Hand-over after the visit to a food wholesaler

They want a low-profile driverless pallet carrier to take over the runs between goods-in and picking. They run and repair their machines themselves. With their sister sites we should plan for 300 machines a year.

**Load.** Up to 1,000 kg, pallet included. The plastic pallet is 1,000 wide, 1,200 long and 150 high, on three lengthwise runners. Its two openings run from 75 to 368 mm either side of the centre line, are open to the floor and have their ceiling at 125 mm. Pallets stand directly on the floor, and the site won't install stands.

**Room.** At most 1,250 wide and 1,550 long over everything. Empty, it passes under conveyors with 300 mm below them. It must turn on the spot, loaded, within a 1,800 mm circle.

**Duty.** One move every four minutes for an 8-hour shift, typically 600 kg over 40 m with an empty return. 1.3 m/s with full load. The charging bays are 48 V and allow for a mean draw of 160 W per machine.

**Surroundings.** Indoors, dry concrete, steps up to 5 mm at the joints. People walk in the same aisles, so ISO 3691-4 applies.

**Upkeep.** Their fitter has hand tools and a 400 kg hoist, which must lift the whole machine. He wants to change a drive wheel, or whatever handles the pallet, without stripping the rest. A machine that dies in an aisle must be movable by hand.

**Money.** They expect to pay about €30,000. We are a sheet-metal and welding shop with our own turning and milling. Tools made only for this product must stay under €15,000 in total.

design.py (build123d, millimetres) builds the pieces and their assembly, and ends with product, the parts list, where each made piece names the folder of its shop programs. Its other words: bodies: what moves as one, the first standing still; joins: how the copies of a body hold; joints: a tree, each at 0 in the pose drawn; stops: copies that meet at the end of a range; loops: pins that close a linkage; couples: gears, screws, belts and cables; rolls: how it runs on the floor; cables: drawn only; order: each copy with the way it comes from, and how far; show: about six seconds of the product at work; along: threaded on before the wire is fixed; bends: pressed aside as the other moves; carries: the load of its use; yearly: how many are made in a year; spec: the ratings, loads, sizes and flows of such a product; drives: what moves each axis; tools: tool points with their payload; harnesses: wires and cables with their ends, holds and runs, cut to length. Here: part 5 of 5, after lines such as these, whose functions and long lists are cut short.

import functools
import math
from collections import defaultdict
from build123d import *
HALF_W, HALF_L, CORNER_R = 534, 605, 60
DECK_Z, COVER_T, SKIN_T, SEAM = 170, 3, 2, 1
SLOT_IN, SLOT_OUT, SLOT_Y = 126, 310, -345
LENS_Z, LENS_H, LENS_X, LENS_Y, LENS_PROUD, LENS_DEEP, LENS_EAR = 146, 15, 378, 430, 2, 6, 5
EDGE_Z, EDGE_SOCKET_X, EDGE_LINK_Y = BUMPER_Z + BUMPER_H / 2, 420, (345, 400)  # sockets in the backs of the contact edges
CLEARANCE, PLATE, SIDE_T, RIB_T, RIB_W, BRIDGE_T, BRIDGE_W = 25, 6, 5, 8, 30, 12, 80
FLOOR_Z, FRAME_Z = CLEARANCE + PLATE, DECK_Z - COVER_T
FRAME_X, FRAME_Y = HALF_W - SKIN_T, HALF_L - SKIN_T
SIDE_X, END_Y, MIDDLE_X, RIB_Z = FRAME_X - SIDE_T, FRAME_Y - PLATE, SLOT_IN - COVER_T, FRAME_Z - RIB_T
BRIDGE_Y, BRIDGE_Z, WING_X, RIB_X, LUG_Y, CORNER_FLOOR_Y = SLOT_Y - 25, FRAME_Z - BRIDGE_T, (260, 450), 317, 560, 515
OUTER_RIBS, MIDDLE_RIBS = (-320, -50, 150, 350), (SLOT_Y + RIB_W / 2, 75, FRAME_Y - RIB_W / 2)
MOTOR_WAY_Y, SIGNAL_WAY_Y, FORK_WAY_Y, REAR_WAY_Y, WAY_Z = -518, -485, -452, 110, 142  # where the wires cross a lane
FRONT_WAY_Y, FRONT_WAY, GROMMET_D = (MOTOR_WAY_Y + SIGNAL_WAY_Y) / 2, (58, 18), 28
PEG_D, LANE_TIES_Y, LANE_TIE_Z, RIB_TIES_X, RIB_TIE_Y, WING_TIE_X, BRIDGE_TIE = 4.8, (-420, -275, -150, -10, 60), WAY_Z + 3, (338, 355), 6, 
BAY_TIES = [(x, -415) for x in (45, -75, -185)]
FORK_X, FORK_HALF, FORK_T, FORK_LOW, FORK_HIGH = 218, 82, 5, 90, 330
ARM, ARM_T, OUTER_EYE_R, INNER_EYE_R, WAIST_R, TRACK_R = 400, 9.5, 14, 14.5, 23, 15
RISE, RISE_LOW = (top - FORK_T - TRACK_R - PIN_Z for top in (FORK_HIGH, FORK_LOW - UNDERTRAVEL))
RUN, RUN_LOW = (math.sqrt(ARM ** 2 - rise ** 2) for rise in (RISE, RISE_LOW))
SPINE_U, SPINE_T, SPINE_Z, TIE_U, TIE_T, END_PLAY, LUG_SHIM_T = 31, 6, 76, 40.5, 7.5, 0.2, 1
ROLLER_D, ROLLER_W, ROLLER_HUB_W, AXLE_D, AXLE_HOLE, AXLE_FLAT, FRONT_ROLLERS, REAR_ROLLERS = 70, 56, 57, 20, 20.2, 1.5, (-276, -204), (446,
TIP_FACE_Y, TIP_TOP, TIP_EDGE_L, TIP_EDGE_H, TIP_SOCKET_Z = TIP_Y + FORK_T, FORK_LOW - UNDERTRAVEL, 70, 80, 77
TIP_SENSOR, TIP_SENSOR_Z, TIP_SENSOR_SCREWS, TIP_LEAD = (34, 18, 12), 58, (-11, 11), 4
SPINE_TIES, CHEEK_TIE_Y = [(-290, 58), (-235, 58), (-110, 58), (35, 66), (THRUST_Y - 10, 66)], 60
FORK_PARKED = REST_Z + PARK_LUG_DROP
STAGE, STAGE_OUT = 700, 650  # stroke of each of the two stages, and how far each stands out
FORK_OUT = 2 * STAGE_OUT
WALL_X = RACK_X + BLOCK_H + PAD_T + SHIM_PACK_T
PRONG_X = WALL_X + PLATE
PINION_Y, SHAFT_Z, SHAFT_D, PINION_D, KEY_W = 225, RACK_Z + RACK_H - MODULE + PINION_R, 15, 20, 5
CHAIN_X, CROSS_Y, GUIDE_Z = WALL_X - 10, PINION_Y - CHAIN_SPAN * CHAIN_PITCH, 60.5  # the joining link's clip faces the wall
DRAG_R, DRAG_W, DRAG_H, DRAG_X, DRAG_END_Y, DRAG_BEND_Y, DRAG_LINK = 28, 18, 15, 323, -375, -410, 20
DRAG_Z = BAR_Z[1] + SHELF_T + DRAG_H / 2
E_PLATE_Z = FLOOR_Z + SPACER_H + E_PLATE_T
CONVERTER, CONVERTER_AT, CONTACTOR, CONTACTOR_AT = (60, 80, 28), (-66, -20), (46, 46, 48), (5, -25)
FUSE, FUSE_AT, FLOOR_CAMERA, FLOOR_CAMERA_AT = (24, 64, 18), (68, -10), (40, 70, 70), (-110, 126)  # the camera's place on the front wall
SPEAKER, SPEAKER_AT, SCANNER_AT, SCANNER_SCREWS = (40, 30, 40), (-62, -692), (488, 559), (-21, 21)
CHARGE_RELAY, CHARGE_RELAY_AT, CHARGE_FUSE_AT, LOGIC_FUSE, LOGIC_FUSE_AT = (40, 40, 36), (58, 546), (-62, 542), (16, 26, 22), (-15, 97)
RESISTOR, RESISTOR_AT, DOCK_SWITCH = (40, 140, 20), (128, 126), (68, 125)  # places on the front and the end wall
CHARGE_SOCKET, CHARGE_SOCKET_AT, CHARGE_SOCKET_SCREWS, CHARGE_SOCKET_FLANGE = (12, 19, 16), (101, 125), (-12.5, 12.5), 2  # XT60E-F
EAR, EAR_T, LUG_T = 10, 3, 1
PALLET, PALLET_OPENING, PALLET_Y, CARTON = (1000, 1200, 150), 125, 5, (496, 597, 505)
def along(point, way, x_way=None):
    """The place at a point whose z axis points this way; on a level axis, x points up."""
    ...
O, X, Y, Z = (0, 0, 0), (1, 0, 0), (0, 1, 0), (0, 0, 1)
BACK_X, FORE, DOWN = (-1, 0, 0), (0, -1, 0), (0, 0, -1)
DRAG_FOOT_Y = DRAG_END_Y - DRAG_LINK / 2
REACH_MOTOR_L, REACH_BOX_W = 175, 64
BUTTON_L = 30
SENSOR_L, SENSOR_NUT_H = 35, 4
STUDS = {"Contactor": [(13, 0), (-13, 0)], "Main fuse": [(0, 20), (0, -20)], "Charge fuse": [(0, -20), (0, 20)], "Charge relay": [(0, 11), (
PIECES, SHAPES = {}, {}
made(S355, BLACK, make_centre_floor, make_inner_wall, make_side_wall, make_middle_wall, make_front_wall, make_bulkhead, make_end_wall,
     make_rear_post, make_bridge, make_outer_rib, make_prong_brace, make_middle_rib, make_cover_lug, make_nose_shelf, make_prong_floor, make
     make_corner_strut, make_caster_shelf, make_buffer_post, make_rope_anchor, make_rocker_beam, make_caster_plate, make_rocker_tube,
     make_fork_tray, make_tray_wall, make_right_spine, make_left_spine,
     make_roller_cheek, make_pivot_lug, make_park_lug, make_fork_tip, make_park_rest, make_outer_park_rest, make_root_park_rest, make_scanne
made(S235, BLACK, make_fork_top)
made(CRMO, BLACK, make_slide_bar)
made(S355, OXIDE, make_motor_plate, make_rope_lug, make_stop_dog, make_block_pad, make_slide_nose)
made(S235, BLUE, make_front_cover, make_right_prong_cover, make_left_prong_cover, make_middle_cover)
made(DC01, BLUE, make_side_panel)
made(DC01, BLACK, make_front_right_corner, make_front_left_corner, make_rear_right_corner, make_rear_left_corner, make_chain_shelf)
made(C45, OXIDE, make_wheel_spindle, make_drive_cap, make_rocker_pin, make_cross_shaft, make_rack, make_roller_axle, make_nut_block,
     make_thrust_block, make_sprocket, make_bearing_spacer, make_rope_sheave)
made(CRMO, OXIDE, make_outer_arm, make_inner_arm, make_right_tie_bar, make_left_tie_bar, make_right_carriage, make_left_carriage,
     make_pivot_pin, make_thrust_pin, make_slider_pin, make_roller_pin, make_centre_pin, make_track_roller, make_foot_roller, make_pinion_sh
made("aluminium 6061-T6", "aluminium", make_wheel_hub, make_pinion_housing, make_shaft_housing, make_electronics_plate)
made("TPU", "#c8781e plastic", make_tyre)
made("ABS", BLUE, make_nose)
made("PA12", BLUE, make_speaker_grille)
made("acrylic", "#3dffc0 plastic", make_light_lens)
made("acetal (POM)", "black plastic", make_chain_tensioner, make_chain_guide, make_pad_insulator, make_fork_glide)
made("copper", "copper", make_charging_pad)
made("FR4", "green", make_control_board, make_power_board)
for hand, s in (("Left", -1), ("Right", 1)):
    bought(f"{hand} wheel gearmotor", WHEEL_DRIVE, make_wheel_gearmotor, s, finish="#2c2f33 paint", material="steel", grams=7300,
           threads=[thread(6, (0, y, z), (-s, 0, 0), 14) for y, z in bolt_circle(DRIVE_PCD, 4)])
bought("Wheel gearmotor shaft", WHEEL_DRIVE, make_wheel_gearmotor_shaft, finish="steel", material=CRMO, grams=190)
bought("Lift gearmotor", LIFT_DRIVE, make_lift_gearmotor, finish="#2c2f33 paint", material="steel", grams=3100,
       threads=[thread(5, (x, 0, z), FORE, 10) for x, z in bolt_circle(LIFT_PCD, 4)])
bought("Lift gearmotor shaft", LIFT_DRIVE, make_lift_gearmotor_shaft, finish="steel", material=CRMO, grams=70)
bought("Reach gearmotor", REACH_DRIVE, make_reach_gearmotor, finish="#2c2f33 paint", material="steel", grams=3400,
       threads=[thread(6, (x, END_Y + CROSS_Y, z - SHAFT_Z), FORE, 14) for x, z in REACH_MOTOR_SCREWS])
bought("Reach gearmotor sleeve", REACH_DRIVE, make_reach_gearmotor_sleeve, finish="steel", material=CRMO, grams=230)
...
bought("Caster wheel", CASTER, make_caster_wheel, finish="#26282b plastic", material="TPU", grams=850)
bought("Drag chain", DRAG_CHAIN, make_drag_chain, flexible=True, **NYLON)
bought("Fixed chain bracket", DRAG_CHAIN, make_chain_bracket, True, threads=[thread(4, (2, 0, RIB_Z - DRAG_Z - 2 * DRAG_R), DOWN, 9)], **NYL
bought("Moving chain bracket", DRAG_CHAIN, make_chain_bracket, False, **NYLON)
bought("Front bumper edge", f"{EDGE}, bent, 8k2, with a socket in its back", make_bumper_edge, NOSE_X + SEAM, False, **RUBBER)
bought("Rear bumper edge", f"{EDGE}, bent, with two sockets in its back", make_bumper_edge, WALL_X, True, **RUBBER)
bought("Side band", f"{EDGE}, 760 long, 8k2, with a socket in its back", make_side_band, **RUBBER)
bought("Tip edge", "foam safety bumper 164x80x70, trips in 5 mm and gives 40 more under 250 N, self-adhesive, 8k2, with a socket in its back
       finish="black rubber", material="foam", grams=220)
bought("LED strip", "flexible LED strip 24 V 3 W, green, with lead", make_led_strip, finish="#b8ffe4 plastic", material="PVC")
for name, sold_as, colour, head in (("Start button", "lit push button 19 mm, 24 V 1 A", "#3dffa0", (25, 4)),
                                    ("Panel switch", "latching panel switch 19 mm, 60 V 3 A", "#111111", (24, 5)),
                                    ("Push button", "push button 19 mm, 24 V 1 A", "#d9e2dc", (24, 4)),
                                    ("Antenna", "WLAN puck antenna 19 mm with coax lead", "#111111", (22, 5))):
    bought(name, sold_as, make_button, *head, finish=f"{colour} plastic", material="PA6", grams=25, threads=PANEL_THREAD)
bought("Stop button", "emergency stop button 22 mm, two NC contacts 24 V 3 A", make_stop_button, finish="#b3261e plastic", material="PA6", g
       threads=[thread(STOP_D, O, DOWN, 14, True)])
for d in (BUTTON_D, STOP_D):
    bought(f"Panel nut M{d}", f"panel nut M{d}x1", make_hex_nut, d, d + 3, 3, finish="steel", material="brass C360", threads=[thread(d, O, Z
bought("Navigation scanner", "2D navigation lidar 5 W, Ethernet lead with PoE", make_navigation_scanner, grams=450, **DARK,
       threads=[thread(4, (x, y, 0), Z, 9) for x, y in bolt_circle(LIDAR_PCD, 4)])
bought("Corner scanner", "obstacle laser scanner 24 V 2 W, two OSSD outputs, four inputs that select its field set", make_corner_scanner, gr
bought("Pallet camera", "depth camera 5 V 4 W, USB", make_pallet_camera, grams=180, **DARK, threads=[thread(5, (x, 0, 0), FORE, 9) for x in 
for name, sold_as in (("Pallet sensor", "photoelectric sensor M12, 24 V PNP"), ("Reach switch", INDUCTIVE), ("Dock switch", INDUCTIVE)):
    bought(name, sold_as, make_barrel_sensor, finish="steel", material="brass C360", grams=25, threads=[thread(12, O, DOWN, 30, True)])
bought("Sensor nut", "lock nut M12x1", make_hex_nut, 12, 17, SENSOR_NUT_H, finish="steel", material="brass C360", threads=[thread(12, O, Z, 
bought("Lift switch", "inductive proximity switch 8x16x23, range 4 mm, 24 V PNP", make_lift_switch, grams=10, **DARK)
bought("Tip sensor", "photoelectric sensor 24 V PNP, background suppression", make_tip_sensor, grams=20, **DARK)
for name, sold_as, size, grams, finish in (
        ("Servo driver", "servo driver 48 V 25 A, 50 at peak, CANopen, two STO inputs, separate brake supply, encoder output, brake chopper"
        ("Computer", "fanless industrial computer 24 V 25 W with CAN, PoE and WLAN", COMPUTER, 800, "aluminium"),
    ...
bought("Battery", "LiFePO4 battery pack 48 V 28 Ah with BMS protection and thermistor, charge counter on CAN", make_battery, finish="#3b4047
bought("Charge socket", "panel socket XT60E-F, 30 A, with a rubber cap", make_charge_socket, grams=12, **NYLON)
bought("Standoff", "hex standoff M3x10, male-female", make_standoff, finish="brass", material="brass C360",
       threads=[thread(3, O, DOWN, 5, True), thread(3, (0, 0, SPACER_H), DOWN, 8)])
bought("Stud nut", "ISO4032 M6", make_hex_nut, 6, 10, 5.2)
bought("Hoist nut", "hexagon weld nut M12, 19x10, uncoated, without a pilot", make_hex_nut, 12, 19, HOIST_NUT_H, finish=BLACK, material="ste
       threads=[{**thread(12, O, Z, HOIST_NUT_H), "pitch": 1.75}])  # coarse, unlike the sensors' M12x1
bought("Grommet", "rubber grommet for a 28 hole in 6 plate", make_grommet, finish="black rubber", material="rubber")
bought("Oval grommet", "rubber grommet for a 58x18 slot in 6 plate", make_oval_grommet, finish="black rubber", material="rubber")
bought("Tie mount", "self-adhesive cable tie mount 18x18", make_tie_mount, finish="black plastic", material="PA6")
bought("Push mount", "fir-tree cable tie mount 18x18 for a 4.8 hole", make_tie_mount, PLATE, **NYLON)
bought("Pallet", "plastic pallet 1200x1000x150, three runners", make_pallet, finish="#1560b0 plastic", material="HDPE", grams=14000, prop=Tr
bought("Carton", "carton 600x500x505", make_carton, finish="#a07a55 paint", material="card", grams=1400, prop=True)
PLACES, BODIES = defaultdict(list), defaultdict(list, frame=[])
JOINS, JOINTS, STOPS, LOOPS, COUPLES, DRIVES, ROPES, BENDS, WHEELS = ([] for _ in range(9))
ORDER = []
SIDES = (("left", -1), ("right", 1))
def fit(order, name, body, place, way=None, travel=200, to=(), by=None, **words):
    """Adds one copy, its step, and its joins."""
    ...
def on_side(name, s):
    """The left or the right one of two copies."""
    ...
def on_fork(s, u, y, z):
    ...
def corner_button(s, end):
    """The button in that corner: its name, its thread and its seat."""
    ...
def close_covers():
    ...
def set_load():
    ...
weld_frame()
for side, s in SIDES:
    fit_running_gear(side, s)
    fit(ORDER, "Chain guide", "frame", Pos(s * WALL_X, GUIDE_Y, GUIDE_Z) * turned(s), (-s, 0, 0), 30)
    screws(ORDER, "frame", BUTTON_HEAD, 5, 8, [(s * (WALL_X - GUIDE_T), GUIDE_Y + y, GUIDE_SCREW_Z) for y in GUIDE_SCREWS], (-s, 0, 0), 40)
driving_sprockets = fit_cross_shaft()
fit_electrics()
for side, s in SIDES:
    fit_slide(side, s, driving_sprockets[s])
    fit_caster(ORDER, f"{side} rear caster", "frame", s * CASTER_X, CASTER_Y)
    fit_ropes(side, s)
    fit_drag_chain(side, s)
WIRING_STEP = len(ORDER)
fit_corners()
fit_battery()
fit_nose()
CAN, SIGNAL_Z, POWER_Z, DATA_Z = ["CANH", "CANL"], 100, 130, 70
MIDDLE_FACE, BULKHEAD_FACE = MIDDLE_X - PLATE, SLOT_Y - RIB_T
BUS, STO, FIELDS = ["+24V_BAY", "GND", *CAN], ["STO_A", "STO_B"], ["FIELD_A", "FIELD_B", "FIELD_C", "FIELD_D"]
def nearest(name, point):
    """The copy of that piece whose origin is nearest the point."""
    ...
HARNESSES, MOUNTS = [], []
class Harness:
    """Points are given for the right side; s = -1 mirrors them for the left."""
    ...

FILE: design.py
def wire_battery():
    def stud(harness, name, unit, size, k, out, lugs_below=0):
        harness.end(name, f"{unit}-1", "ring M6", (*STUDS[unit][k], size[2] + lugs_below * LUG_T), out, Z)

    heavy, charge = ("AWG8 silicone", 45), ("AWG12 silicone", 25)
    h = Harness("Battery leads")
    h.plug("battery", "Battery-1", "main")
    h.card["ends"]["J1"] = {"board": "Power board-1", "ref": "J1"}
    stud(h, "fuse", "Main fuse", FUSE, 0, Y)
    stud(h, "contactor", "Contactor", CONTACTOR, 0, Y)
    h.hold("split", (55, 70, 95), FORE)
    h.tie("plate", "Electronics plate-1", (42, -30, E_PLATE_Z), Z, FORE, 11)
    h.run("battery", 33, "split", 120, (42, 20, 65), "plate", 36, "J1")
    h.run("split", 62, "fuse")
    h.run("contactor", 110, (22, 12, 88), (40, 10, 62), "plate")
    h.wire("GND", "battery.1", "J1.1", *heavy)
    h.wire("+48V_BATTERY", "battery.2", "fuse.1", *heavy)
    h.wire("+48V", "contactor.1", "J1.2", *heavy)

    h = Harness("Fuse link")
    stud(h, "fuse", "Main fuse", FUSE, 1, FORE)
    stud(h, "contactor", "Contactor", CONTACTOR, 1, FORE)
    h.run("fuse", 145, (66, -66, 78), (30, -78, 94), (-6, -62, 96), "contactor")
    h.wire("+48V_FUSED", "fuse.1", "contactor.1", *heavy)

    h = Harness("Charging leads", after="Grommet-1")
    h.plug("battery", "Battery-1", "charge", after="Battery-1")
    h.end("pad", "Charging pad-1", "ring M5", O, Z, FORE)
    stud(h, "fuse", "Charge fuse", FUSE, 0, FORE)
    stud(h, "relay", "Charge relay", CHARGE_RELAY, 0, (-1, 0.4, 0), 1)
    h.end("socket", "Charge socket-1", "solder", (0, 0, -CHARGE_SOCKET[2]), DOWN, FORE, pitch=7.2)
    h.card["ends"]["splice"] = {"by": "splice", "at": [-8, 552, 112], "along": [-0.6, 0.8, 0]}
    h.run("battery", 44, "splice", 80, (-30, 582, 104), "pad")
    h.run("splice", 165, (30, 528, 135), (85, 540, 140), "socket")
    h.run("relay", 140, (45, 520, 92), (85, 540, 108), "socket")
    h.run("battery", 100, (8, 548, 82), (6, 546, 56), "fuse")
    for start, finish in (("battery.1", "splice.1"), ("splice.1", "pad.1"), ("splice.1", "socket.1")):
        h.wire("GND", start, finish, *charge)
    h.wire("+48V_CHARGE_FUSED", "relay.1", "socket.2", *charge)
    h.wire("+48V_CHARGE", "battery.2", "fuse.1", *charge)

    h = Harness("Charge fuse link", after="Grommet-1")
    stud(h, "fuse", "Charge fuse", FUSE, 1, (1, -1, 0))
    stud(h, "relay", "Charge relay", CHARGE_RELAY, 0, (1, 1, 0))
    h.run("fuse", 135, (-45, 570, 52), (10, 572, 64), "relay")
    h.wire("+48V_CHARGE_FUSED", "fuse.1", "relay.1", *charge)

    h = Harness("Pad lead", after="Grommet-1")
    stud(h, "relay", "Charge relay", CHARGE_RELAY, 1, X)
    h.end("pad", "Charging pad-2", "ring M5", O, Z, FORE)
    h.run("relay", 90, (66, 578, 84), (50, 586, 100), "pad")
    h.wire("+48V_PAD", "relay.1", "pad.1", *charge)

    h = Harness("Dock", after="Grommet-1")
    h.board("Control board", "J12")
    h.end("dock", "Dock switch-1", "lead", (0, 0, -SENSOR_L), DOWN)
    h.end("coil", "Charge relay-1", "spade 4.8", (0, -CHARGE_RELAY[1] / 2, 24), FORE, X, pitch=10)
    ties = {f"wall {k}": y for k, y in enumerate(range(-150, 500, 128), 1)}
    for name, y in ties.items():
        h.tie(name, "Middle wall-2", (MIDDLE_FACE, y, DATA_Z), BACK_X, Y, 4)
    h.run("J12", 110, (75, -195, 95), (104, -178, 76), *ties, 75, (108, 530, 62), "coil", cover="tape")
    h.run("wall 6", 125, (100, 515, 100), (72, 535, 123), "dock")

    h = Harness("Logic supply", -1)
    h.board("Control board", "J1", {"converter": ("AWG18", 4.9)}, {"battery": 3}, screened=True)
    h.board("Power board", "J8", {"fuse out": ("AWG18", 3), "feed": ("AWG18", 3)})
    for name, y in (("fuse in", 7), ("fuse out", -7)):
        h.end(name, "Logic fuse-1", "spade 6.3", (0, y, LOGIC_FUSE[2]), Z, X)
    h.plug("battery", "Battery-1", "logic")
    h.plug("feed", "Converter-1", "in")
    h.plug("converter", "Converter-1", "out")
    h.end("coil", "Contactor-1", "spade 4.8", (0, -CONTACTOR[1] / 2, 20), FORE, X, pitch=10)
    h.end("pallet", "Pallet sensor-2", "lead", (0, 0, -SENSOR_L), DOWN)
    for name, y in (("rear", 40), ("front", -105)):
        h.tie(name, "Middle wall-1", (MIDDLE_FACE, y, SIGNAL_Z), BACK_X, FORE, 8)
    h.run("battery", 95, "rear", "front", 145, (60, -190, 102), "J1")
    h.run("pallet", 150, (10, 75, 112), (90, 66, 108), "rear")
    h.run("rear", 80, (75, 12, 104), "feed")
    h.run("converter", 95, (72, -55, 108), "front")
    h.run("coil", 155, (30, -82, 75), (95, -82, 98), "front")
    h.run("battery", 80, (50, 90, 100), (26, 94, 88), "fuse in")
    h.run("fuse out", 150, (20, 80, 88), (92, 68, 94), "rear")
    h.run("front", 95, (98, -130, 104), (70, -112, 100), "J8")
    h.wire("+48V_PACK", "battery.1", "fuse in.1", "AWG18", 3)
    h.wire("GND", "battery.2", "feed.2", "AWG18", 3)

    h = Harness("Board link")
    h.board("Control board", "J2")
    h.card["ends"]["link"] = {"board": "Power board-1", "ref": "J2"}
    h.run("J2", 85, (-7, -178, 100), "link", cover="twisted")


def tip_plug(h, name, side, out, mate, **words):
    """One half of the plug pair at a fork's root, where the tip edge's lead parts from the body's harness."""
    h.card["ends"][name] = {"by": "JST SM 2", "body": f"{side} fork", "at": h.point(on_fork(1, SPINE_U + SPINE_T + 5, -170, 48)), "out": list(out), "row": list(Z),
                            "mates": mate, **words}


def wire_power(side, s):
    """From the power board to the drivers of one side, and with CAN and the stop lines through the drag chain to its fork."""
    h, lift, wheel, bus = Harness(f"{side.title()} power", s), *(("J3", "J5", "J10") if s < 0 else ("J4", "J6", "J11"))
    h.board("Power board", lift, {"lift": ("AWG14 silicone", 14.6)}, keyed="by length and label")
    h.board("Power board", wheel, {"wheel driver": ("AWG12 silicone", 21)}, keyed="by length and label")
    h.board("Control board", bus, {"tip edge": ("AWG26 flex", 0.02)}, screened=True, keyed="by length and label")
    h.plug("wheel driver", on_side("Servo driver", s), "supply")
    # The three housings at the fork go on after the wires are threaded through the chain
    h.plug("lift", on_side("Lift gearmotor", s), "supply", fitted_in_place=True)
    h.plug("lift bus", on_side("Lift gearmotor", s), "bus", fitted_in_place=True)
    tip_plug(h, "tip edge", side, FORE, f"{side.title()} tip lead.plug", fitted_in_place=True)
    for name, y in (("wall 1", -215), ("wall 2", -300)):
        h.tie(name, on_side("Middle wall", s), (MIDDLE_FACE, y, POWER_Z), BACK_X, FORE, 13)
    h.tie("bulkhead", "Bulkhead-1", (165, BULKHEAD_FACE, POWER_Z), FORE, X, 13, -90)
    h.tie("wing", "Bridge-1", (WING_TIE_X, FORK_WAY_Y, BRIDGE_Z), DOWN, X, 8, pushed=True)
    ribs = [f"rib {k}" for k in range(1, 5)]
    for k, y in enumerate(OUTER_RIBS):
        h.tie(ribs[k], f"Outer rib-{k + 3 + 2 * s}", (RIB_TIES_X[k == 3], y + s * RIB_TIE_Y, RIB_Z), DOWN, (0, -s, 0), 8, 45, True)
    h.hold("chain in", (DRAG_X, OUTER_RIBS[3], DRAG_Z + 2 * DRAG_R), FORE, by=on_side("Fixed chain bracket", s))
    h.hold("chain out", (DRAG_X, DRAG_FOOT_Y + FORK_OUT, DRAG_Z), FORE, by=on_side("Moving chain bracket", s))
    for k, (y, _) in enumerate(SPINE_TIES[:2], 1):
        h.hold(f"spine {k}", on_fork(1, SPINE_U + SPINE_T + 4, y, 68), Y, tie=on_side(f"{side.title()} spine", s))
    h.run(lift, 120, (64, -160, 115), "wall 1")
    h.run(wheel, 140, (42, -160, 120), "wall 1")
    h.run(bus, 150, (35, -190, 115), (85, -175, 130), "wall 1")
    h.run("wall 1", "wall 2", 135, (99, -345, 128), (120, -372, POWER_Z), "bulkhead", cover="braid")
    h.run("bulkhead", 145, (215, -380, 128), (243, -420, 110), "wheel driver")
    h.run("bulkhead", 205, (245, -375, 136), (275, -445, 144), "wing", 154 + s * RIB_TIE_Y, (RIB_TIES_X[0], -425, 147), *ribs, cover="braid")
    h.run(ribs[-1], 151 - s * RIB_TIE_Y, (359, 385, 148), (339, 410, 146), (320, 385, 144), "chain in")
    h.run("chain in", round(OUTER_RIBS[3] + DRAG_FOOT_Y - 2 * DRAG_BEND_Y - DRAG_LINK + math.pi * DRAG_R), "chain out", chain=True)
    h.run("chain out", 150, on_fork(1, 95, -340, 76), on_fork(1, 58, -337, 68), "spine 1", "spine 2")
    h.run("spine 2", 105 + 5 * s, on_fork(1, 41, -208, 70), on_fork(1, 18, -182, 73), "lift")
    h.run("spine 2", 112 - 8 * s, on_fork(1, 41, -205, 70), on_fork(1, 20, -178, 73), "lift bus")
    h.run("spine 2", 62, "tip edge")
    if s > 0:
        h.board("Power board", "J7", {"reach driver": ("AWG14 silicone", 9)}, keyed="by length and label")
        h.plug("reach driver", "Servo driver-3", "supply", keyed="by a label")
        h.run("J7", 150, (24, -162, 125), "wall 1")
        h.run("bulkhead", 140, (195, -385, 128), (160, -420, 115), "reach driver")


def wire_corner(h, s, end):
    """From the tie on the inner wall to the units of one corner."""
    tag, near = ("F" if end < 0 else "R") + ("L" if s < 0 else "R"), (s * HALF_W, end * HALF_L, 0)
    number, (button, _, seat) = 2 + s + (end > 0), corner_button(s, end)
    h.plug(f"{tag} scanner", f"Corner scanner-{number}", "io")
    h.end(f"{tag} light", f"LED strip-{number}", "solder", (LENS_X + 45, HALF_L - LENS_DEEP - 3, 0), FORE, X)
    h.end(f"{tag} edge", on_side("Front bumper edge" if end < 0 else "Rear bumper edge", s), "JST PH 2", (EDGE_SOCKET_X, HALF_L, 0), FORE, X)
    h.end(f"{tag} button", nearest(button, near), "screw", (0, 0, -BUTTON_L), DOWN, Y, pitch=3.5)
    h.end(f"{tag} switch", nearest("Reach switch", near), "lead", (0, 0, -SENSOR_L), DOWN)
    wall, floor = f"{tag} wall", f"{tag} floor"
    h.tie(wall, on_side("Inner wall", s), (PRONG_X, 508 if end > 0 else -499, 100), X, DOWN, 7)
    h.tie(floor, f"Corner floor-{number}", (414, end * 525, FLOOR_Z), Z, (0, end, 0), 5)
    h.run(wall, 85 if end > 0 else 89, (394, end * 506, 62), floor, 68, (426, end * 557, 45), f"{tag} scanner")
    h.run(floor, 85, f"{tag} edge")
    h.run(wall, 165 if end > 0 else 172, (395, end * 514, 78), (425, end * 535, 110), (425, end * 572, 148), f"{tag} light")
    if s == end == 1:
        h.run("prong 3", 145, (400, 425, 140), (470, 432, 130), f"{tag} button")
    else:
        h.run(wall, 105 if end > 0 else 113, (390, end * 518, 80), (400, end * 545, 108), f"{tag} button")
    return tag


def wire_signals(side, s):
    """From the control board to the bus units and both corners of one side."""
    h, (front, rear), wall = Harness(f"{side.title()} signals", s), ("J5", "J7") if s < 0 else ("J6", "J8"), on_side("Inner wall", s)
    for ref in (front, rear):
        h.board("Control board", ref, {"inner unit": ("AWG22", 1.7 if s < 0 else 0.4)}, keyed="by length and label", fitted_in_place=True)
    h.plug("inner unit", "Computer-1" if s < 0 else "Servo driver-3", "bus")
    h.plug("wheel driver", on_side("Servo driver", s), "bus", keyed="by length and label")
    for pin, net in enumerate(BUS, 1):
        h.wire(net, f"inner unit.{pin}", f"wheel driver.{pin}")
    h.tie("wall", on_side("Middle wall", s), (MIDDLE_FACE, -305, SIGNAL_Z - 10), BACK_X, FORE, 11)  # low, for finger room under the power bundle
    h.tie("bulkhead", "Bulkhead-1", (148, BULKHEAD_FACE, SIGNAL_Z), FORE, X, 11, -90)
    h.tie("wing", "Bridge-1", (WING_TIE_X, SIGNAL_WAY_Y, BRIDGE_Z), DOWN, X, 10, pushed=True)
    lane, prong = [f"lane {k}" for k in range(1, 6)], [f"prong {k}" for k in range(1, 4)]
    for name, y in zip(lane, LANE_TIES_Y):
        h.tie(name, wall, (WALL_X, y, LANE_TIE_Z), BACK_X, Y, 8, 130 * (y < SLOT_Y), True)
    for name, y in zip(prong, (186, 290, 400)):
        h.tie(name, wall, (PRONG_X, y, WAY_Z + 5), X, Y, 8)
    h.run(front, 85, (80, -262, 98), "wall")
    h.run(rear, 125, (82, -226, 102), "wall")
    h.run("wall", 112, (96, -342, SIGNAL_Z), (112, -370, SIGNAL_Z), "bulkhead", 236, (250, -385, 110), (272, -470, 139), "wing", cover="braid")
    h.run("bulkhead", 120 if s < 0 else 165, (185, -385, 88), (170, -410, 66) if s < 0 else (168, -448, 95), "inner unit", cover="twisted")
    h.run("inner unit", 130, (180, -415, 82) if s < 0 else (165, -448, 98), (225, -448, 100), "wheel driver", cover="twisted")
    ahead, behind = wire_corner(h, s, -1), wire_corner(h, s, 1)
    h.run("wing", 122, (WALL_X, SIGNAL_WAY_Y, WAY_Z), (390, -498, 130), f"{ahead} wall", cover="braid")
    h.run(f"{ahead} wall", 100, (400, -515, 70), (420, -512, 52), f"{ahead} switch")
    h.run("wing", 100, (352, -470, 145), *lane, 139, (354, 90, WAY_Z), (WALL_X + 3, REAR_WAY_Y, WAY_Z), (383, 130, WAY_Z), *prong,
          145, (381, 495, 138), f"{behind} wall", cover="braid")
    h.run(prong[0], 190, (400, 212, 145), (435, 200, 120), (425, 195, 55), f"{behind} switch")


def wire_servo(name, s, driver, motor):
    """Three phases, and a screened cable for the encoder and the brake."""
    h = Harness(name, s)
    for end, unit in (("driver", driver), ("motor", motor)):
        h.plug(f"{end} phases", unit, "motor")
        h.plug(f"{end} encoder", unit, "encoder")
    for pin, phase in enumerate("UVW", 1):
        h.wire(phase, f"driver phases.{pin}", f"motor phases.{pin}", *(("AWG16 silicone", 9) if "Reach" in motor else ("AWG14 silicone", 21)))
    cores = (("+5V", "red"), ("0V", "black"), ("DATA+", "white"), ("DATA-", "blue"), ("BRAKE+", "brown"), ("BRAKE-", "grey"))
    h.cable("6x0.14 screened cable", 4.4, "driver encoder", "motor encoder", cores=[[net, str(k), str(k), shade, 0.4] for k, (net, shade) in enumerate(cores, 1)])
    return h

def wire_wheel(side, s):
    h = wire_servo(f"{side.title()} wheel motor", s, on_side("Servo driver", s), f"{side.title()} wheel gearmotor-1")
    h.tie("wing", "Bridge-1", (WING_TIE_X, MOTOR_WAY_Y, BRIDGE_Z), DOWN, X, 9, pushed=True, inboard=70)
    h.tie("bridge", "Bridge-1", (*BRIDGE_TIE, BRIDGE_Z), DOWN, Y, 9, 95, True)
    for plug, length, y in (("phases", 120, MOTOR_WAY_Y), ("encoder", 130, -503)):
        h.run(f"driver {plug}", length, (255, y, 135), "wing")
        h.run("bridge", 115, f"motor {plug}")
    h.run("wing", 232, (WALL_X, MOTOR_WAY_Y, WAY_Z), (422, -495, 144), "bridge", cover="braid")

    h = Harness(f"{side.title()} brake resistor", s)
    h.end("resistor", on_side("Brake resistor", s), "lead", (0, s * RESISTOR[1] / 2, RESISTOR[2] - 6), (0, s, 0), X)
    h.plug("driver", on_side("Servo driver", s), "resistor")
    h.run("resistor", 123 + 17 * s, (228 + 18 * s, -560, 130), "driver", cover="sleeve")
    for pin, net in enumerate(("+48V_CHOPPER", "CHOPPER"), 1):
        h.wire(net, f"driver.{pin}", f"resistor.{pin}", "AWG16 silicone", 7)


def along_fork(h, s, hand):
    """Ties a harness along the top of a fork's outer (hand = 1) or inner spine and roller cheek."""
    u, right = hand * (SPINE_U + SPINE_T / 2), s * hand > 0
    for k, (y, _) in enumerate(SPINE_TIES[2:], 3):
        h.hold(f"spine {k}", on_fork(1, u, y, SPINE_Z + 2), Y, tie=on_side("Right spine" if right else "Left spine", s))
    for k, y in enumerate((-CHEEK_TIE_Y, CHEEK_TIE_Y), 1):
        h.hold(f"cheek {k}", on_fork(1, u, sum(REAR_ROLLERS) / 2 + y, SPINE_Z + 2), Y, tie=f"Roller cheek-{2 + s + right}")
    h.run("spine 3", "spine 4", "spine 5", "cheek 1", "cheek 2", cover="sleeve", dressed=True)


def wire_fork(side, s):
    """Both harnesses stay with the fork: the lift's driver reads its two limit switches and the tip sensor, and the tip edge's lead has a plug at each end."""
    h = Harness(f"{side.title()} fork sensors", s)
    h.plug("io", on_side("Lift gearmotor", s), "io")
    h.end("top", f"Lift switch-{2 + s}", "lead", (0, -14, 0), FORE, X)
    h.end("bottom", f"Lift switch-{3 + s}", "lead", (0, -14, 0), FORE, X)
    h.end("tip", on_side("Tip sensor", s), "lead", (0, TIP_LEAD, 0), DOWN, X)
    along_fork(h, s, -1)
    h.run("io", 95, on_fork(1, -20, -160, 58), "spine 3")
    h.run("cheek 2", 48, on_fork(1, -26, 549, 76), on_fork(1, -6, 550, 65), "tip", dressed=True)
    h.run("spine 3", 116, on_fork(1, -41, -80, 66), on_fork(1, -41, -40, 60), "top")
    h.run("spine 3", 65, on_fork(1, -40, -80, 74), "bottom")
    for k, sensor in enumerate(("top", "bottom", "tip")):
        for pin, net in enumerate(("+24V_FORK", "GND", sensor.upper()), 1):
            h.wire(net, f"io.{3 * k + pin}", f"{sensor}.{pin}", "AWG26", 0.05)

    h = Harness(f"{side.title()} tip lead", s)
    tip_plug(h, "plug", side, Y, f"{side.title()} power.tip edge")
    h.end("edge", on_side("Tip edge", s), "JST PH 2", (0, 0, TIP_SOCKET_Z), FORE, X)
    along_fork(h, s, 1)
    h.run("plug", 65, on_fork(1, 41, -138, 62), "spine 3")
    h.run("cheek 2", 43, on_fork(1, 26, 549, 78), on_fork(1, 6, 550, 77), "edge", dressed=True)
    for pin, net in enumerate((f"TIP_{side[0].upper()}", "GND"), 1):
        h.wire(net, f"plug.{pin}", f"edge.{pin}", "AWG26", 0.02)


def wire_side_band(side, s):
    """The side band lies in series with the rear corner's edge, and ends that circuit with its 8k2."""
    h = Harness(f"{side.title()} edge link", s)
    h.end("band", on_side("Side band", s), "JST PH 2", (FRAME_X, EDGE_LINK_Y[0], 0), BACK_X, Y)
    h.end("corner", on_side("Rear bumper edge", s), "JST PH 2", (HALF_W, EDGE_LINK_Y[1], 0), BACK_X, Y)
    h.tie("flank", on_side("Side wall", s), (SIDE_X, sum(EDGE_LINK_Y) / 2, EDGE_Z), BACK_X, Y, 3)
    h.run("band", 38, "flank", 40, "corner")
    for pin, net in enumerate((f"EDGE_R{side[0].upper()}", "GND"), 1):
        h.wire(net, f"corner.{pin}", f"band.{pin}", amps=0.02)


def wire_safety():
    h = Harness("Safety link")
    h.board("Control board", "J4", {"safety": ("AWG22", 1.7)})
    h.plug("safety", "Safety controller-1", "io")
    h.run("J4", 170, (52, -300, 108), (64, -370, 92), "safety")

    h = Harness("Field link")
    h.board("Control board", "J9")
    h.plug("fields", "Safety controller-1", "fields")
    h.run("J9", 140, (52, -312, 90), (64, -365, 62), "fields", cover="twisted")

    h, pin = Harness("Drive safety"), 0
    h.plug("safety", "Safety controller-1", "drives")
    for k, name in enumerate(("left", "right", "reach"), 1):
        h.plug(name, f"Servo driver-{k}", "safety", keyed="by length and label")
        speed = [f"SPEED_{track}_{name.upper()}" for track in "AB" if name != "reach"]
        for far, net in enumerate(["+24V_BRAKE", "GND", *STO, "RUN", *speed], 1):
            pin += 1
            h.wire(net, f"safety.{pin}", f"{name}.{far}", "AWG24", 0.4 if far < 3 else 0.02)
    for k, at in enumerate(BAY_TIES, 1):
        h.tie(f"bridge {k}", "Bridge-1", (*at, BRIDGE_Z), DOWN, BACK_X, 5, -40, True)
    h.run("safety", 110, (78, -440, 135), "bridge 1", "bridge 2", "bridge 3", 130, (-228, -455, 128), "left", cover="sleeve")
    h.run("safety", 225, (110, -472, 128), (205, -472, 118), "right", cover="sleeve")
    h.run("safety", 120, (110, -472, 115), "reach")


def wire_front():
    h = wire_servo("Reach motor", 1, "Servo driver-3", "Reach gearmotor-1")
    h.hold("rise", (125, -490, 135), (-0.6, 0.8, 0))
    h.hold("fall", (110, -455, 132), (-0.3, 0.95, 0))
    for plug, first, last in (("phases", 75, 80), ("encoder", 70, 110)):
        h.run(f"driver {plug}", first, "rise")
        h.run("fall", last, f"motor {plug}")
    h.run("rise", 38.6, "fall", cover="tape")

    h = Harness("Nose")
    h.board("Control board", "J3")
    for name, button in (("main", "Panel switch-1"), ("mode", "Panel switch-2"), ("start", "Start button-1")):
        h.end(name, button, "screw", (0, 0, -BUTTON_L), DOWN, X, pitch=3.5)
    h.end("speaker", "Speaker-1", "lead", (SPEAKER[0] / 2, 0, 12), X, Y)
    h.end("pallet", "Pallet sensor-1", "lead", (0, 0, -SENSOR_L), DOWN)
    h.tie("motor", "Reach gearmotor-1", (0, CROSS_Y + REACH_MOTOR_L - 46, SHAFT_Z + 30), Z, FORE, 6)
    h.tie("gearbox", "Reach gearmotor-1", (0, CROSS_Y, SHAFT_Z + 40), Z, FORE, 6)
    h.tie("wall", "Front wall-1", (0, -FRAME_Y, SHAFT_Z), FORE, DOWN, 6)
    h.hold("split", (4, -296, 100), (0.3, -0.6, 0.74))
    h.run("J3", 29, "split", 145, (16, -345, 130), "motor", 132, "gearbox", 105, (0, -608, 140), "wall", cover="tape")
    h.run("split", 60, (0, -322, 112), "pallet")
    h.run("wall", 250, (30, -630, 50), (130, -622, 90), "main")
    h.run("wall", 240, (30, -636, 46), (130, -628, 70), "mode")
    h.run("wall", 180, (10, -640, 42), (50, -670, 50), "start")
    h.run("wall", 145, (-4, -660, 45), (-12, -692, 43), "speaker")


def wire_computer():
    h = Harness("Scanner lead", after="Navigation scanner-1")
    h.end("scanner", "Navigation scanner-1", "lead", O, DOWN)
    h.plug("computer", "Computer-1", "lidar")
    h.run("scanner", 250, (-15, -678, 115), (-68, -640, 64), "computer")
    h.cable("Cat6", 5.5, "scanner", "computer", amps=0.2)

    h = Harness("Antenna lead", after="Navigation scanner-1")
    h.end("antenna", "Antenna-1", "lead", (0, 0, -BUTTON_L), DOWN)
    h.plug("computer", "Computer-1", "antenna")
    h.run("antenna", 135, (-148, -622, 85), (-134, -600, 64), "computer")
    h.cable("coax", 2.8, "antenna", "computer")

    h = Harness("Floor camera cable")
    h.plug("camera", "Floor camera-1", "usb")
    h.plug("computer", "Computer-1", "floor")
    h.run("camera", 72, (-90, -598, 61), "computer")
    h.cable("USB cable", 4, "camera", "computer", amps=0.4)

    h = Harness("Pallet camera cable", -1, "Grommet-1")
    h.plug("camera", "Pallet camera-1", "usb")
    h.plug("computer", "Computer-1", "pallet")
    ties = {f"wall {k}": y for k, y in enumerate(range(490, -300, -128), 1)}
    for name, y in ties.items():
        h.tie(name, "Middle wall-1", (MIDDLE_FACE, y, DATA_Z), BACK_X, FORE, 4)
    h.run("camera", 142, (107, 565, 112), *ties, 148, (98, -348, 66), "computer")
    h.cable("USB cable", 4, "camera", "computer", amps=0.8)


wire_battery()
for side, s in SIDES:
    for wire in (wire_signals, wire_power, wire_fork, wire_side_band, wire_wheel):
        wire(side, s)
wire_safety()
wire_front()
wire_computer()
for _, s in SIDES:
    for name, y in (("Grommet", REAR_WAY_Y), ("Oval grommet", FRONT_WAY_Y)):
        fit(MOUNTS, name, "frame", along((s * (WALL_X + PLATE / 2), y, WAY_Z), X, Y), (s, 0, 0), 15, [on_side("Inner wall", s)], "snap")
ORDER[WIRING_STEP:WIRING_STEP] = MOUNTS
close_covers()
set_load()


def lift_at(height):
    """The lift joints' value at which the fork tops stand so high."""
    return RUN - math.sqrt(ARM ** 2 - (height - FORK_HIGH + RISE) ** 2)


def forks_to(height, seconds):
    """Both forks close to that height at home: the pallet stays on the deck, and the fork tops on their rests."""
    top = max(height, FORK_PARKED)
    move = {f"{side} {name}": value for side, _ in SIDES for name, value in (("lift", lift_at(height)), ("float", top - height))}
    return {"move": {**move, "pallet": max(0, DECK_Z + PALLET_OPENING - top)}, "seconds": seconds, "steady": True}


def joints_from(body):
    """The tree of joints, from that body outward."""
    return [each for one in JOINTS if one["on"] == body for each in (one, *joints_from(one["moves"]))]


def copies(name):
    shape = SHAPES[name]()
    return [place * shape for place in PLACES[name]]


if __name__ == "__main__":
    assembly = Compound(children=[
        *copies("Centre floor"),  # Centre floor
        *copies("Inner wall"),  # Inner wall
        *copies("Side wall"),  # Side wall
        *copies("Middle wall"),  # Middle wall
        *copies("Front wall"),  # Front wall
        *copies("Bulkhead"),  # Bulkhead
        *copies("End wall"),  # End wall
        *copies("Rear post"),  # Rear post
        *copies("Bridge"),  # Bridge
        *copies("Outer rib"),  # Outer rib
        *copies("Prong brace"),  # Prong brace
        *copies("Middle rib"),  # Middle rib
        *copies("Cover lug"),  # Cover lug
        *copies("Nose shelf"),  # Nose shelf
        *copies("Prong floor"),  # Prong floor
        *copies("Corner floor"),  # Corner floor
        *copies("Corner strut"),  # Corner strut
        *copies("Caster shelf"),  # Caster shelf
        *copies("Buffer post"),  # Buffer post
        *copies("Rope anchor"),  # Rope anchor
        *copies("Rocker beam"),  # Rocker beam
        *copies("Caster plate"),  # Caster plate
        *copies("Rocker tube"),  # Rocker tube
        *copies("Fork tray"),  # Fork tray
        *copies("Tray wall"),  # Tray wall
        *copies("Right spine"),  # Right spine
        *copies("Left spine"),  # Left spine
        *copies("Roller cheek"),  # Roller cheek
        *copies("Pivot lug"),  # Pivot lug
        *copies("Park lug"),  # Park lug
        *copies("Fork tip"),  # Fork tip
        *copies("Park rest"),  # Park rest
        *copies("Outer park rest"),  # Outer park rest
        *copies("Root park rest"),  # Root park rest
        *copies("Scanner seat"),  # Scanner seat
        *copies("Fork top"),  # Fork top
        *copies("Slide bar"),  # Slide bar
        *copies("Motor plate"),  # Motor plate
        *copies("Rope lug"),  # Rope lug
        *copies("Stop dog"),  # Stop dog
        *copies("Block pad"),  # Block pad
        *copies("Slide nose"),  # Slide nose
        *copies("Front cover"),  # Front cover
        *copies("Right prong cover"),  # Right prong cover
        *copies("Left prong cover"),  # Left prong cover
        *copies("Middle cover"),  # Middle cover
        *copies("Side panel"),  # Side panel
        *copies("Front right corner"),  # Front right corner
        *copies("Front left corner"),  # Front left corner
        *copies("Rear right corner"),  # Rear right corner
        *copies("Rear left corner"),  # Rear left corner
        *copies("Chain shelf"),  # Chain shelf
        *copies("Wheel spindle"),  # Wheel spindle
        *copies("Drive cap"),  # Drive cap
        *copies("Rocker pin"),  # Rocker pin
        *copies("Cross shaft"),  # Cross shaft
        *copies("Rack"),  # Rack
        *copies("Roller axle"),  # Roller axle
        *copies("Nut block"),  # Nut block
        *copies("Thrust block"),  # Thrust block
        *copies("Sprocket"),  # Sprocket
        *copies("Bearing spacer"),  # Bearing spacer
        *copies("Rope sheave"),  # Rope sheave
        *copies("Outer arm"),  # Outer arm
        *copies("Inner arm"),  # Inner arm
        *copies("Right tie bar"),  # Right tie bar
        *copies("Left tie bar"),  # Left tie bar
        *copies("Right carriage"),  # Right carriage
        *copies("Left carriage"),  # Left carriage
        *copies("Pivot pin"),  # Pivot pin
        *copies("Thrust pin"),  # Thrust pin
        *copies("Slider pin"),  # Slider pin
        *copies("Roller pin"),  # Roller pin
        *copies("Centre pin"),  # Centre pin
        *copies("Track roller"),  # Track roller
        *copies("Foot roller"),  # Foot roller
        *copies("Pinion shaft"),  # Pinion shaft
        *copies("Wheel hub"),  # Wheel hub
        *copies("Pinion housing"),  # Pinion housing
        *copies("Shaft housing"),  # Shaft housing
        *copies("Electronics plate"),  # Electronics plate
        *copies("Tyre"),  # Tyre
        *copies("Nose"),  # Nose
        *copies("Speaker grille"),  # Speaker grille
        *copies("Light lens"),  # Light lens
        *copies("Chain tensioner"),  # Chain tensioner
        *copies("Chain guide"),  # Chain guide
        *copies("Pad insulator"),  # Pad insulator
        *copies("Fork glide"),  # Fork glide
        *copies("Charging pad"),  # Charging pad
        *copies("Control board"),  # Control board
        *copies("Power board"),  # Power board
        *copies("Left wheel gearmotor"),  # Left wheel gearmotor
        *copies("Right wheel gearmotor"),  # Right wheel gearmotor
        *copies("Wheel gearmotor shaft"),  # Wheel gearmotor shaft
        *copies("Lift gearmotor"),  # Lift gearmotor
        *copies("Lift gearmotor shaft"),  # Lift gearmotor shaft
        *copies("Reach gearmotor"),  # Reach gearmotor
        *copies("Reach gearmotor sleeve"),  # Reach gearmotor sleeve
        *copies("Ball screw"),  # Ball screw
        *copies("Ball nut"),  # Ball nut
        *copies("Lock nut"),  # Lock nut
        *copies("Coupling"),  # Coupling
        *copies("Thrust bearing cone"),  # Thrust bearing cone
        *copies("Thrust bearing cup"),  # Thrust bearing cup
        *copies("Bearing 6002 inner ring"),  # Bearing 6002 inner ring
        *copies("Bearing 6002 outer ring"),  # Bearing 6002 outer ring
        *copies("Bearing 6204 inner ring"),  # Bearing 6204 inner ring
        *copies("Bearing 6204 outer ring"),  # Bearing 6204 outer ring
        *copies("Bearing 61909 inner ring"),  # Bearing 61909 inner ring
        *copies("Bearing 61909 outer ring"),  # Bearing 61909 outer ring
        *copies("Bush 10"),  # Bush 10
        *copies("Bush 16"),  # Bush 16
        *copies("Bush 20"),  # Bush 20
        *copies("Solid bush 16"),  # Solid bush 16
        *copies("Solid bush 18"),  # Solid bush 18
        *copies("Solid bush 25"),  # Solid bush 25
        *copies("Shim ring 16"),  # Shim ring 16
        *copies("Shim ring 20"),  # Shim ring 20
        *copies("Shim pack"),  # Shim pack
        *copies("Pad washer"),  # Pad washer
        *copies("Float washer"),  # Float washer
        *copies("Retaining ring 15"),  # Retaining ring 15
        *copies("Retaining ring 16"),  # Retaining ring 16
        *copies("Retaining ring 18"),  # Retaining ring 18
        *copies("Retaining ring 20"),  # Retaining ring 20
        *copies("Retaining ring 25"),  # Retaining ring 25
        *copies("Retaining ring 45"),  # Retaining ring 45
        *copies("E-clip"),  # E-clip
        *copies("Axle clip"),  # Axle clip
        *copies("Key"),  # Key
        *copies("Pinion key"),  # Pinion key
        *copies("Scanner spacer"),  # Scanner spacer
        *copies("Buffer"),  # Buffer
        *copies("Rope terminal"),  # Rope terminal
        *copies("Rope adjuster"),  # Rope adjuster
        *copies("Rope nut"),  # Rope nut
        *copies("Washer"),  # Washer
        *copies("Shoulder screw"),  # Shoulder screw
        *copies("Sheave screw"),  # Sheave screw
        *copies("Jam nut"),  # Jam nut
        *copies("Torque limiter"),  # Torque limiter
        *copies("Roller chain"),  # Roller chain
        *copies("Rail"),  # Rail
        *copies("Rail block"),  # Rail block
        *copies("Load roller"),  # Load roller
        *copies("Load roller bearing"),  # Load roller bearing
        *copies("Caster top"),  # Caster top
        *copies("Caster fork"),  # Caster fork
        *copies("Caster wheel"),  # Caster wheel
        *copies("Drag chain"),  # Drag chain
        *copies("Fixed chain bracket"),  # Fixed chain bracket
        *copies("Moving chain bracket"),  # Moving chain bracket
        *copies("Front bumper edge"),  # Front bumper edge
        *copies("Rear bumper edge"),  # Rear bumper edge
        *copies("Side band"),  # Side band
        *copies("Tip edge"),  # Tip edge
        *copies("LED strip"),  # LED strip
        *copies("Start button"),  # Start button
        *copies("Panel switch"),  # Panel switch
        *copies("Push button"),  # Push button
        *copies("Antenna"),  # Antenna
        *copies("Stop button"),  # Stop button
        *copies("Panel nut M19"),  # Panel nut M19
        *copies("Panel nut M22"),  # Panel nut M22
        *copies("Navigation scanner"),  # Navigation scanner
        *copies("Corner scanner"),  # Corner scanner
        *copies("Pallet camera"),  # Pallet camera
        *copies("Pallet sensor"),  # Pallet sensor
        *copies("Reach switch"),  # Reach switch
        *copies("Dock switch"),  # Dock switch
        *copies("Sensor nut"),  # Sensor nut
        *copies("Lift switch"),  # Lift switch
        *copies("Tip sensor"),  # Tip sensor
        *copies("Servo driver"),  # Servo driver
        *copies("Computer"),  # Computer
        *copies("Safety controller"),  # Safety controller
        *copies("Floor camera"),  # Floor camera
        *copies("Speaker"),  # Speaker
        *copies("Converter"),  # Converter
        *copies("Contactor"),  # Contactor
        *copies("Charge relay"),  # Charge relay
        *copies("Brake resistor"),  # Brake resistor
        *copies("Logic fuse"),  # Logic fuse
        *copies("Charge fuse"),  # Charge fuse
        *copies("Main fuse"),  # Main fuse
        *copies("Battery"),  # Battery
        *copies("Charge socket"),  # Charge socket
        *copies("Standoff"),  # Standoff
        *copies("Stud nut"),  # Stud nut
        *copies("Hoist nut"),  # Hoist nut
        *copies("Grommet"),  # Grommet
        *copies("Oval grommet"),  # Oval grommet
        *copies("Tie mount"),  # Tie mount
        *copies("Push mount"),  # Push mount
        *copies("Pallet"),  # Pallet
        *copies("Carton"),  # Carton
        *copies("Countersunk screw M6x30, nylon patch"),  # Countersunk screw M6x30, nylon patch
        *copies("Countersunk screw M6x16, nylon patch"),  # Countersunk screw M6x16, nylon patch
        *copies("Cap screw M8x20, nylon patch"),  # Cap screw M8x20, nylon patch
        *copies("Button screw M5x8, nylon patch"),  # Button screw M5x8, nylon patch
        *copies("Cap screw M6x16, nylon patch"),  # Cap screw M6x16, nylon patch
        *copies("Cap screw M5x12, nylon patch"),  # Cap screw M5x12, nylon patch
        *copies("Cap screw M4x8, nylon patch"),  # Cap screw M4x8, nylon patch
        *copies("Cap screw M3x8, nylon patch"),  # Cap screw M3x8, nylon patch
        *copies("Cap screw M5x16, nylon patch"),  # Cap screw M5x16, nylon patch
        *copies("Cap screw M5x8, nylon patch"),  # Cap screw M5x8, nylon patch
        *copies("Button screw M5x16, nylon patch"),  # Button screw M5x16, nylon patch
        *copies("Button screw M5x12, nylon patch"),  # Button screw M5x12, nylon patch
        *copies("Button screw M3x8, nylon patch"),  # Button screw M3x8, nylon patch
        *copies("Cap screw M3x12, nylon patch"),  # Cap screw M3x12, nylon patch
        *copies("Countersunk screw M4x16, nylon patch"),  # Countersunk screw M4x16, nylon patch
        *copies("Countersunk screw M5x30, nylon patch"),  # Countersunk screw M5x30, nylon patch
        *copies("Countersunk screw M3x8, nylon patch"),  # Countersunk screw M3x8, nylon patch
        *copies("Countersunk screw M3x14, nylon patch"),  # Countersunk screw M3x14, nylon patch
        *copies("Cap screw M8x25, nylon patch"),  # Cap screw M8x25, nylon patch
        *copies("Set screw M8x16, nylon patch"),  # Set screw M8x16, nylon patch
        *copies("Countersunk screw M6x12, nylon patch"),  # Countersunk screw M6x12, nylon patch
        *copies("Cap screw M4x16, nylon patch"),  # Cap screw M4x16, nylon patch
        *copies("Set screw M4x8, nylon patch"),  # Set screw M4x8, nylon patch
        *copies("Countersunk screw M4x12, nylon patch"),  # Countersunk screw M4x12, nylon patch
        *copies("Countersunk screw M3x12, nylon patch"),  # Countersunk screw M3x12, nylon patch
        *copies("Cap screw M5x25, nylon patch"),  # Cap screw M5x25, nylon patch
        *copies("Cap screw M4x10, nylon patch"),  # Cap screw M4x10, nylon patch
        *copies("Cap screw M6x10, nylon patch"),  # Cap screw M6x10, nylon patch
        *copies("Cap screw M4x40, nylon patch"),  # Cap screw M4x40, nylon patch
        *copies("Countersunk screw M5x10, nylon patch"),  # Countersunk screw M5x10, nylon patch
    ])

product = {
    "name": "Low-profile pallet-carrying AGV (mobile robot) with telescopic scissor forks",
    "yearly": 300,
    "pieces": PIECES,
    "bodies": dict(BODIES),
    "joins": JOINS,
    "joints": joints_from("frame"),
    "stops": STOPS,
    "loops": LOOPS,
    "couples": COUPLES,
    "drives": DRIVES,
    "bends": BENDS,
    # Rails:   48 V drives, battery > main fuse 50 A > contactor > power board, 45 A; 48 V logic, battery (on by the main switch) > logic fuse 7.5 A >
    #          converter, 3 A; 24 V, converter > control board, 4.9 A, in three rails fused 3 A; 3.3 V on the control board, 0.5 A.
    # Charge:  pads > charge relay > charge fuse 30 A > battery, 25 A. The dock switch feeds the relay's coil and the control board grounds it, so the
    #          pads are dead away from the dock. The capped charge socket beside them passes the relay by, but not the fuse: a hand charger revives
    #          a flat battery there with the robot dead and loaded. The battery tells its charge, current and temperature over CAN.
    # Motors:  wheels, servo drivers 1 and 2 (fused 25 A, each with a brake resistor switched in at 57 V) by the wheel motor harnesses; reach, driver 3
    #          (15 A) by the reach motor harness; each with its encoder and brake in a screened cable. Lifts, built-in drivers (15 A) by the power
    #          harnesses through the drag chains, with CAN and STO.
    # Stop:    two stop buttons in series on two channels, eight contact edges (corners, flanks and fork tips), four scanners and the reset button > control
    #          board > safety and field links > safety controller. On a trip it drops RUN, and the motors brake (1.7 m/s2 loaded, 0.66 m from 1.5 m/s).
    #          At standstill, after 1.2 s, or as soon as SPEED misses the ramp, it drops STO on all five drivers, +24V_BRAKE (the only supply of the
    #          wheel and reach brakes) and the contactor (the only supply of the lift brakes). It starts again only if MIRROR shows the contactor
    #          open, and first charges the bus through 22 ohm on the power board. The release button feeds the brakes alone, for pushing; with no power,
    #          a lever behind each side panel lifts that wheel's brake. The drivers try both brakes at every start, and find a lever left latched.
    # Fields:  the safety controller picks one of six field sets in all scanners (two of the four FIELD lines high) from both wheels' SPEED: ahead
    #          fast (2.2 m), middling and slow, turning, reversing, docking. The docking set leaves out the pallet and the forks' lanes, where the tip
    #          edges guard; it is asked for over CAN and granted only under 0.3 m/s, the limit whenever a reach switch shows a slide away from home.
    #          A stop from there takes 36 mm with 30 ms of delay, and a tip edge gives 40. The body drives in only under a raised pallet, which is
    #          above the scanners' plane, so the paths of its corners stay in the field. Corner and flank edges give 8, and a stop from 0.1 m/s takes 6:
    #          that is the limit at the charger. The shadow beside each flank can be entered only through a field, and after such a trip and every switch-on it is also
    #          the flanks' limit for the first 40 degrees of a turn, by when the scanners have swept that ground.
    # Sensors: reach switches, pallet sensors and the other buttons > control board, which also works lights and sounder; lift switches and tip
    #          sensors > lift drivers; lidar, both cameras and antenna > computer. There is no fan. The steel ropes below pull the second stages.
    "cables": ROPES,
    "harnesses": HARNESSES,
    "rolls": {"along": Y, "wheels": WHEELS},
    "tools": [{"on": f"Fork top-{k}", "at": on_fork(s, 0, PALLET_Y, FORK_HIGH), "payload_kg": 500} for k, s in ((1, -1), (2, 1))],
    "carries": [{"on": ["Fork top-1", "Fork top-2"], "newtons": 9810}],
    "order": ORDER,
    "show": [{"light": True, "seconds": 0.2},
             {"move": {"reach": -STAGE_OUT, "roll": FORK_OUT}, "seconds": 2.5},  # the body drives in under the raised pallet
             *[forks_to(height, 0.25) for height in (DECK_Z + PALLET_OPENING, 250, 205, 160, FORK_PARKED, FORK_LOW)],  # sets it on the deck, parks the forks
             {"move": {"roll": 0}, "seconds": 1.8}],  # and carries it away
    "spec": {"grams": 320000, "volts": 48, "watts": 160, "run_hours": 8},
}
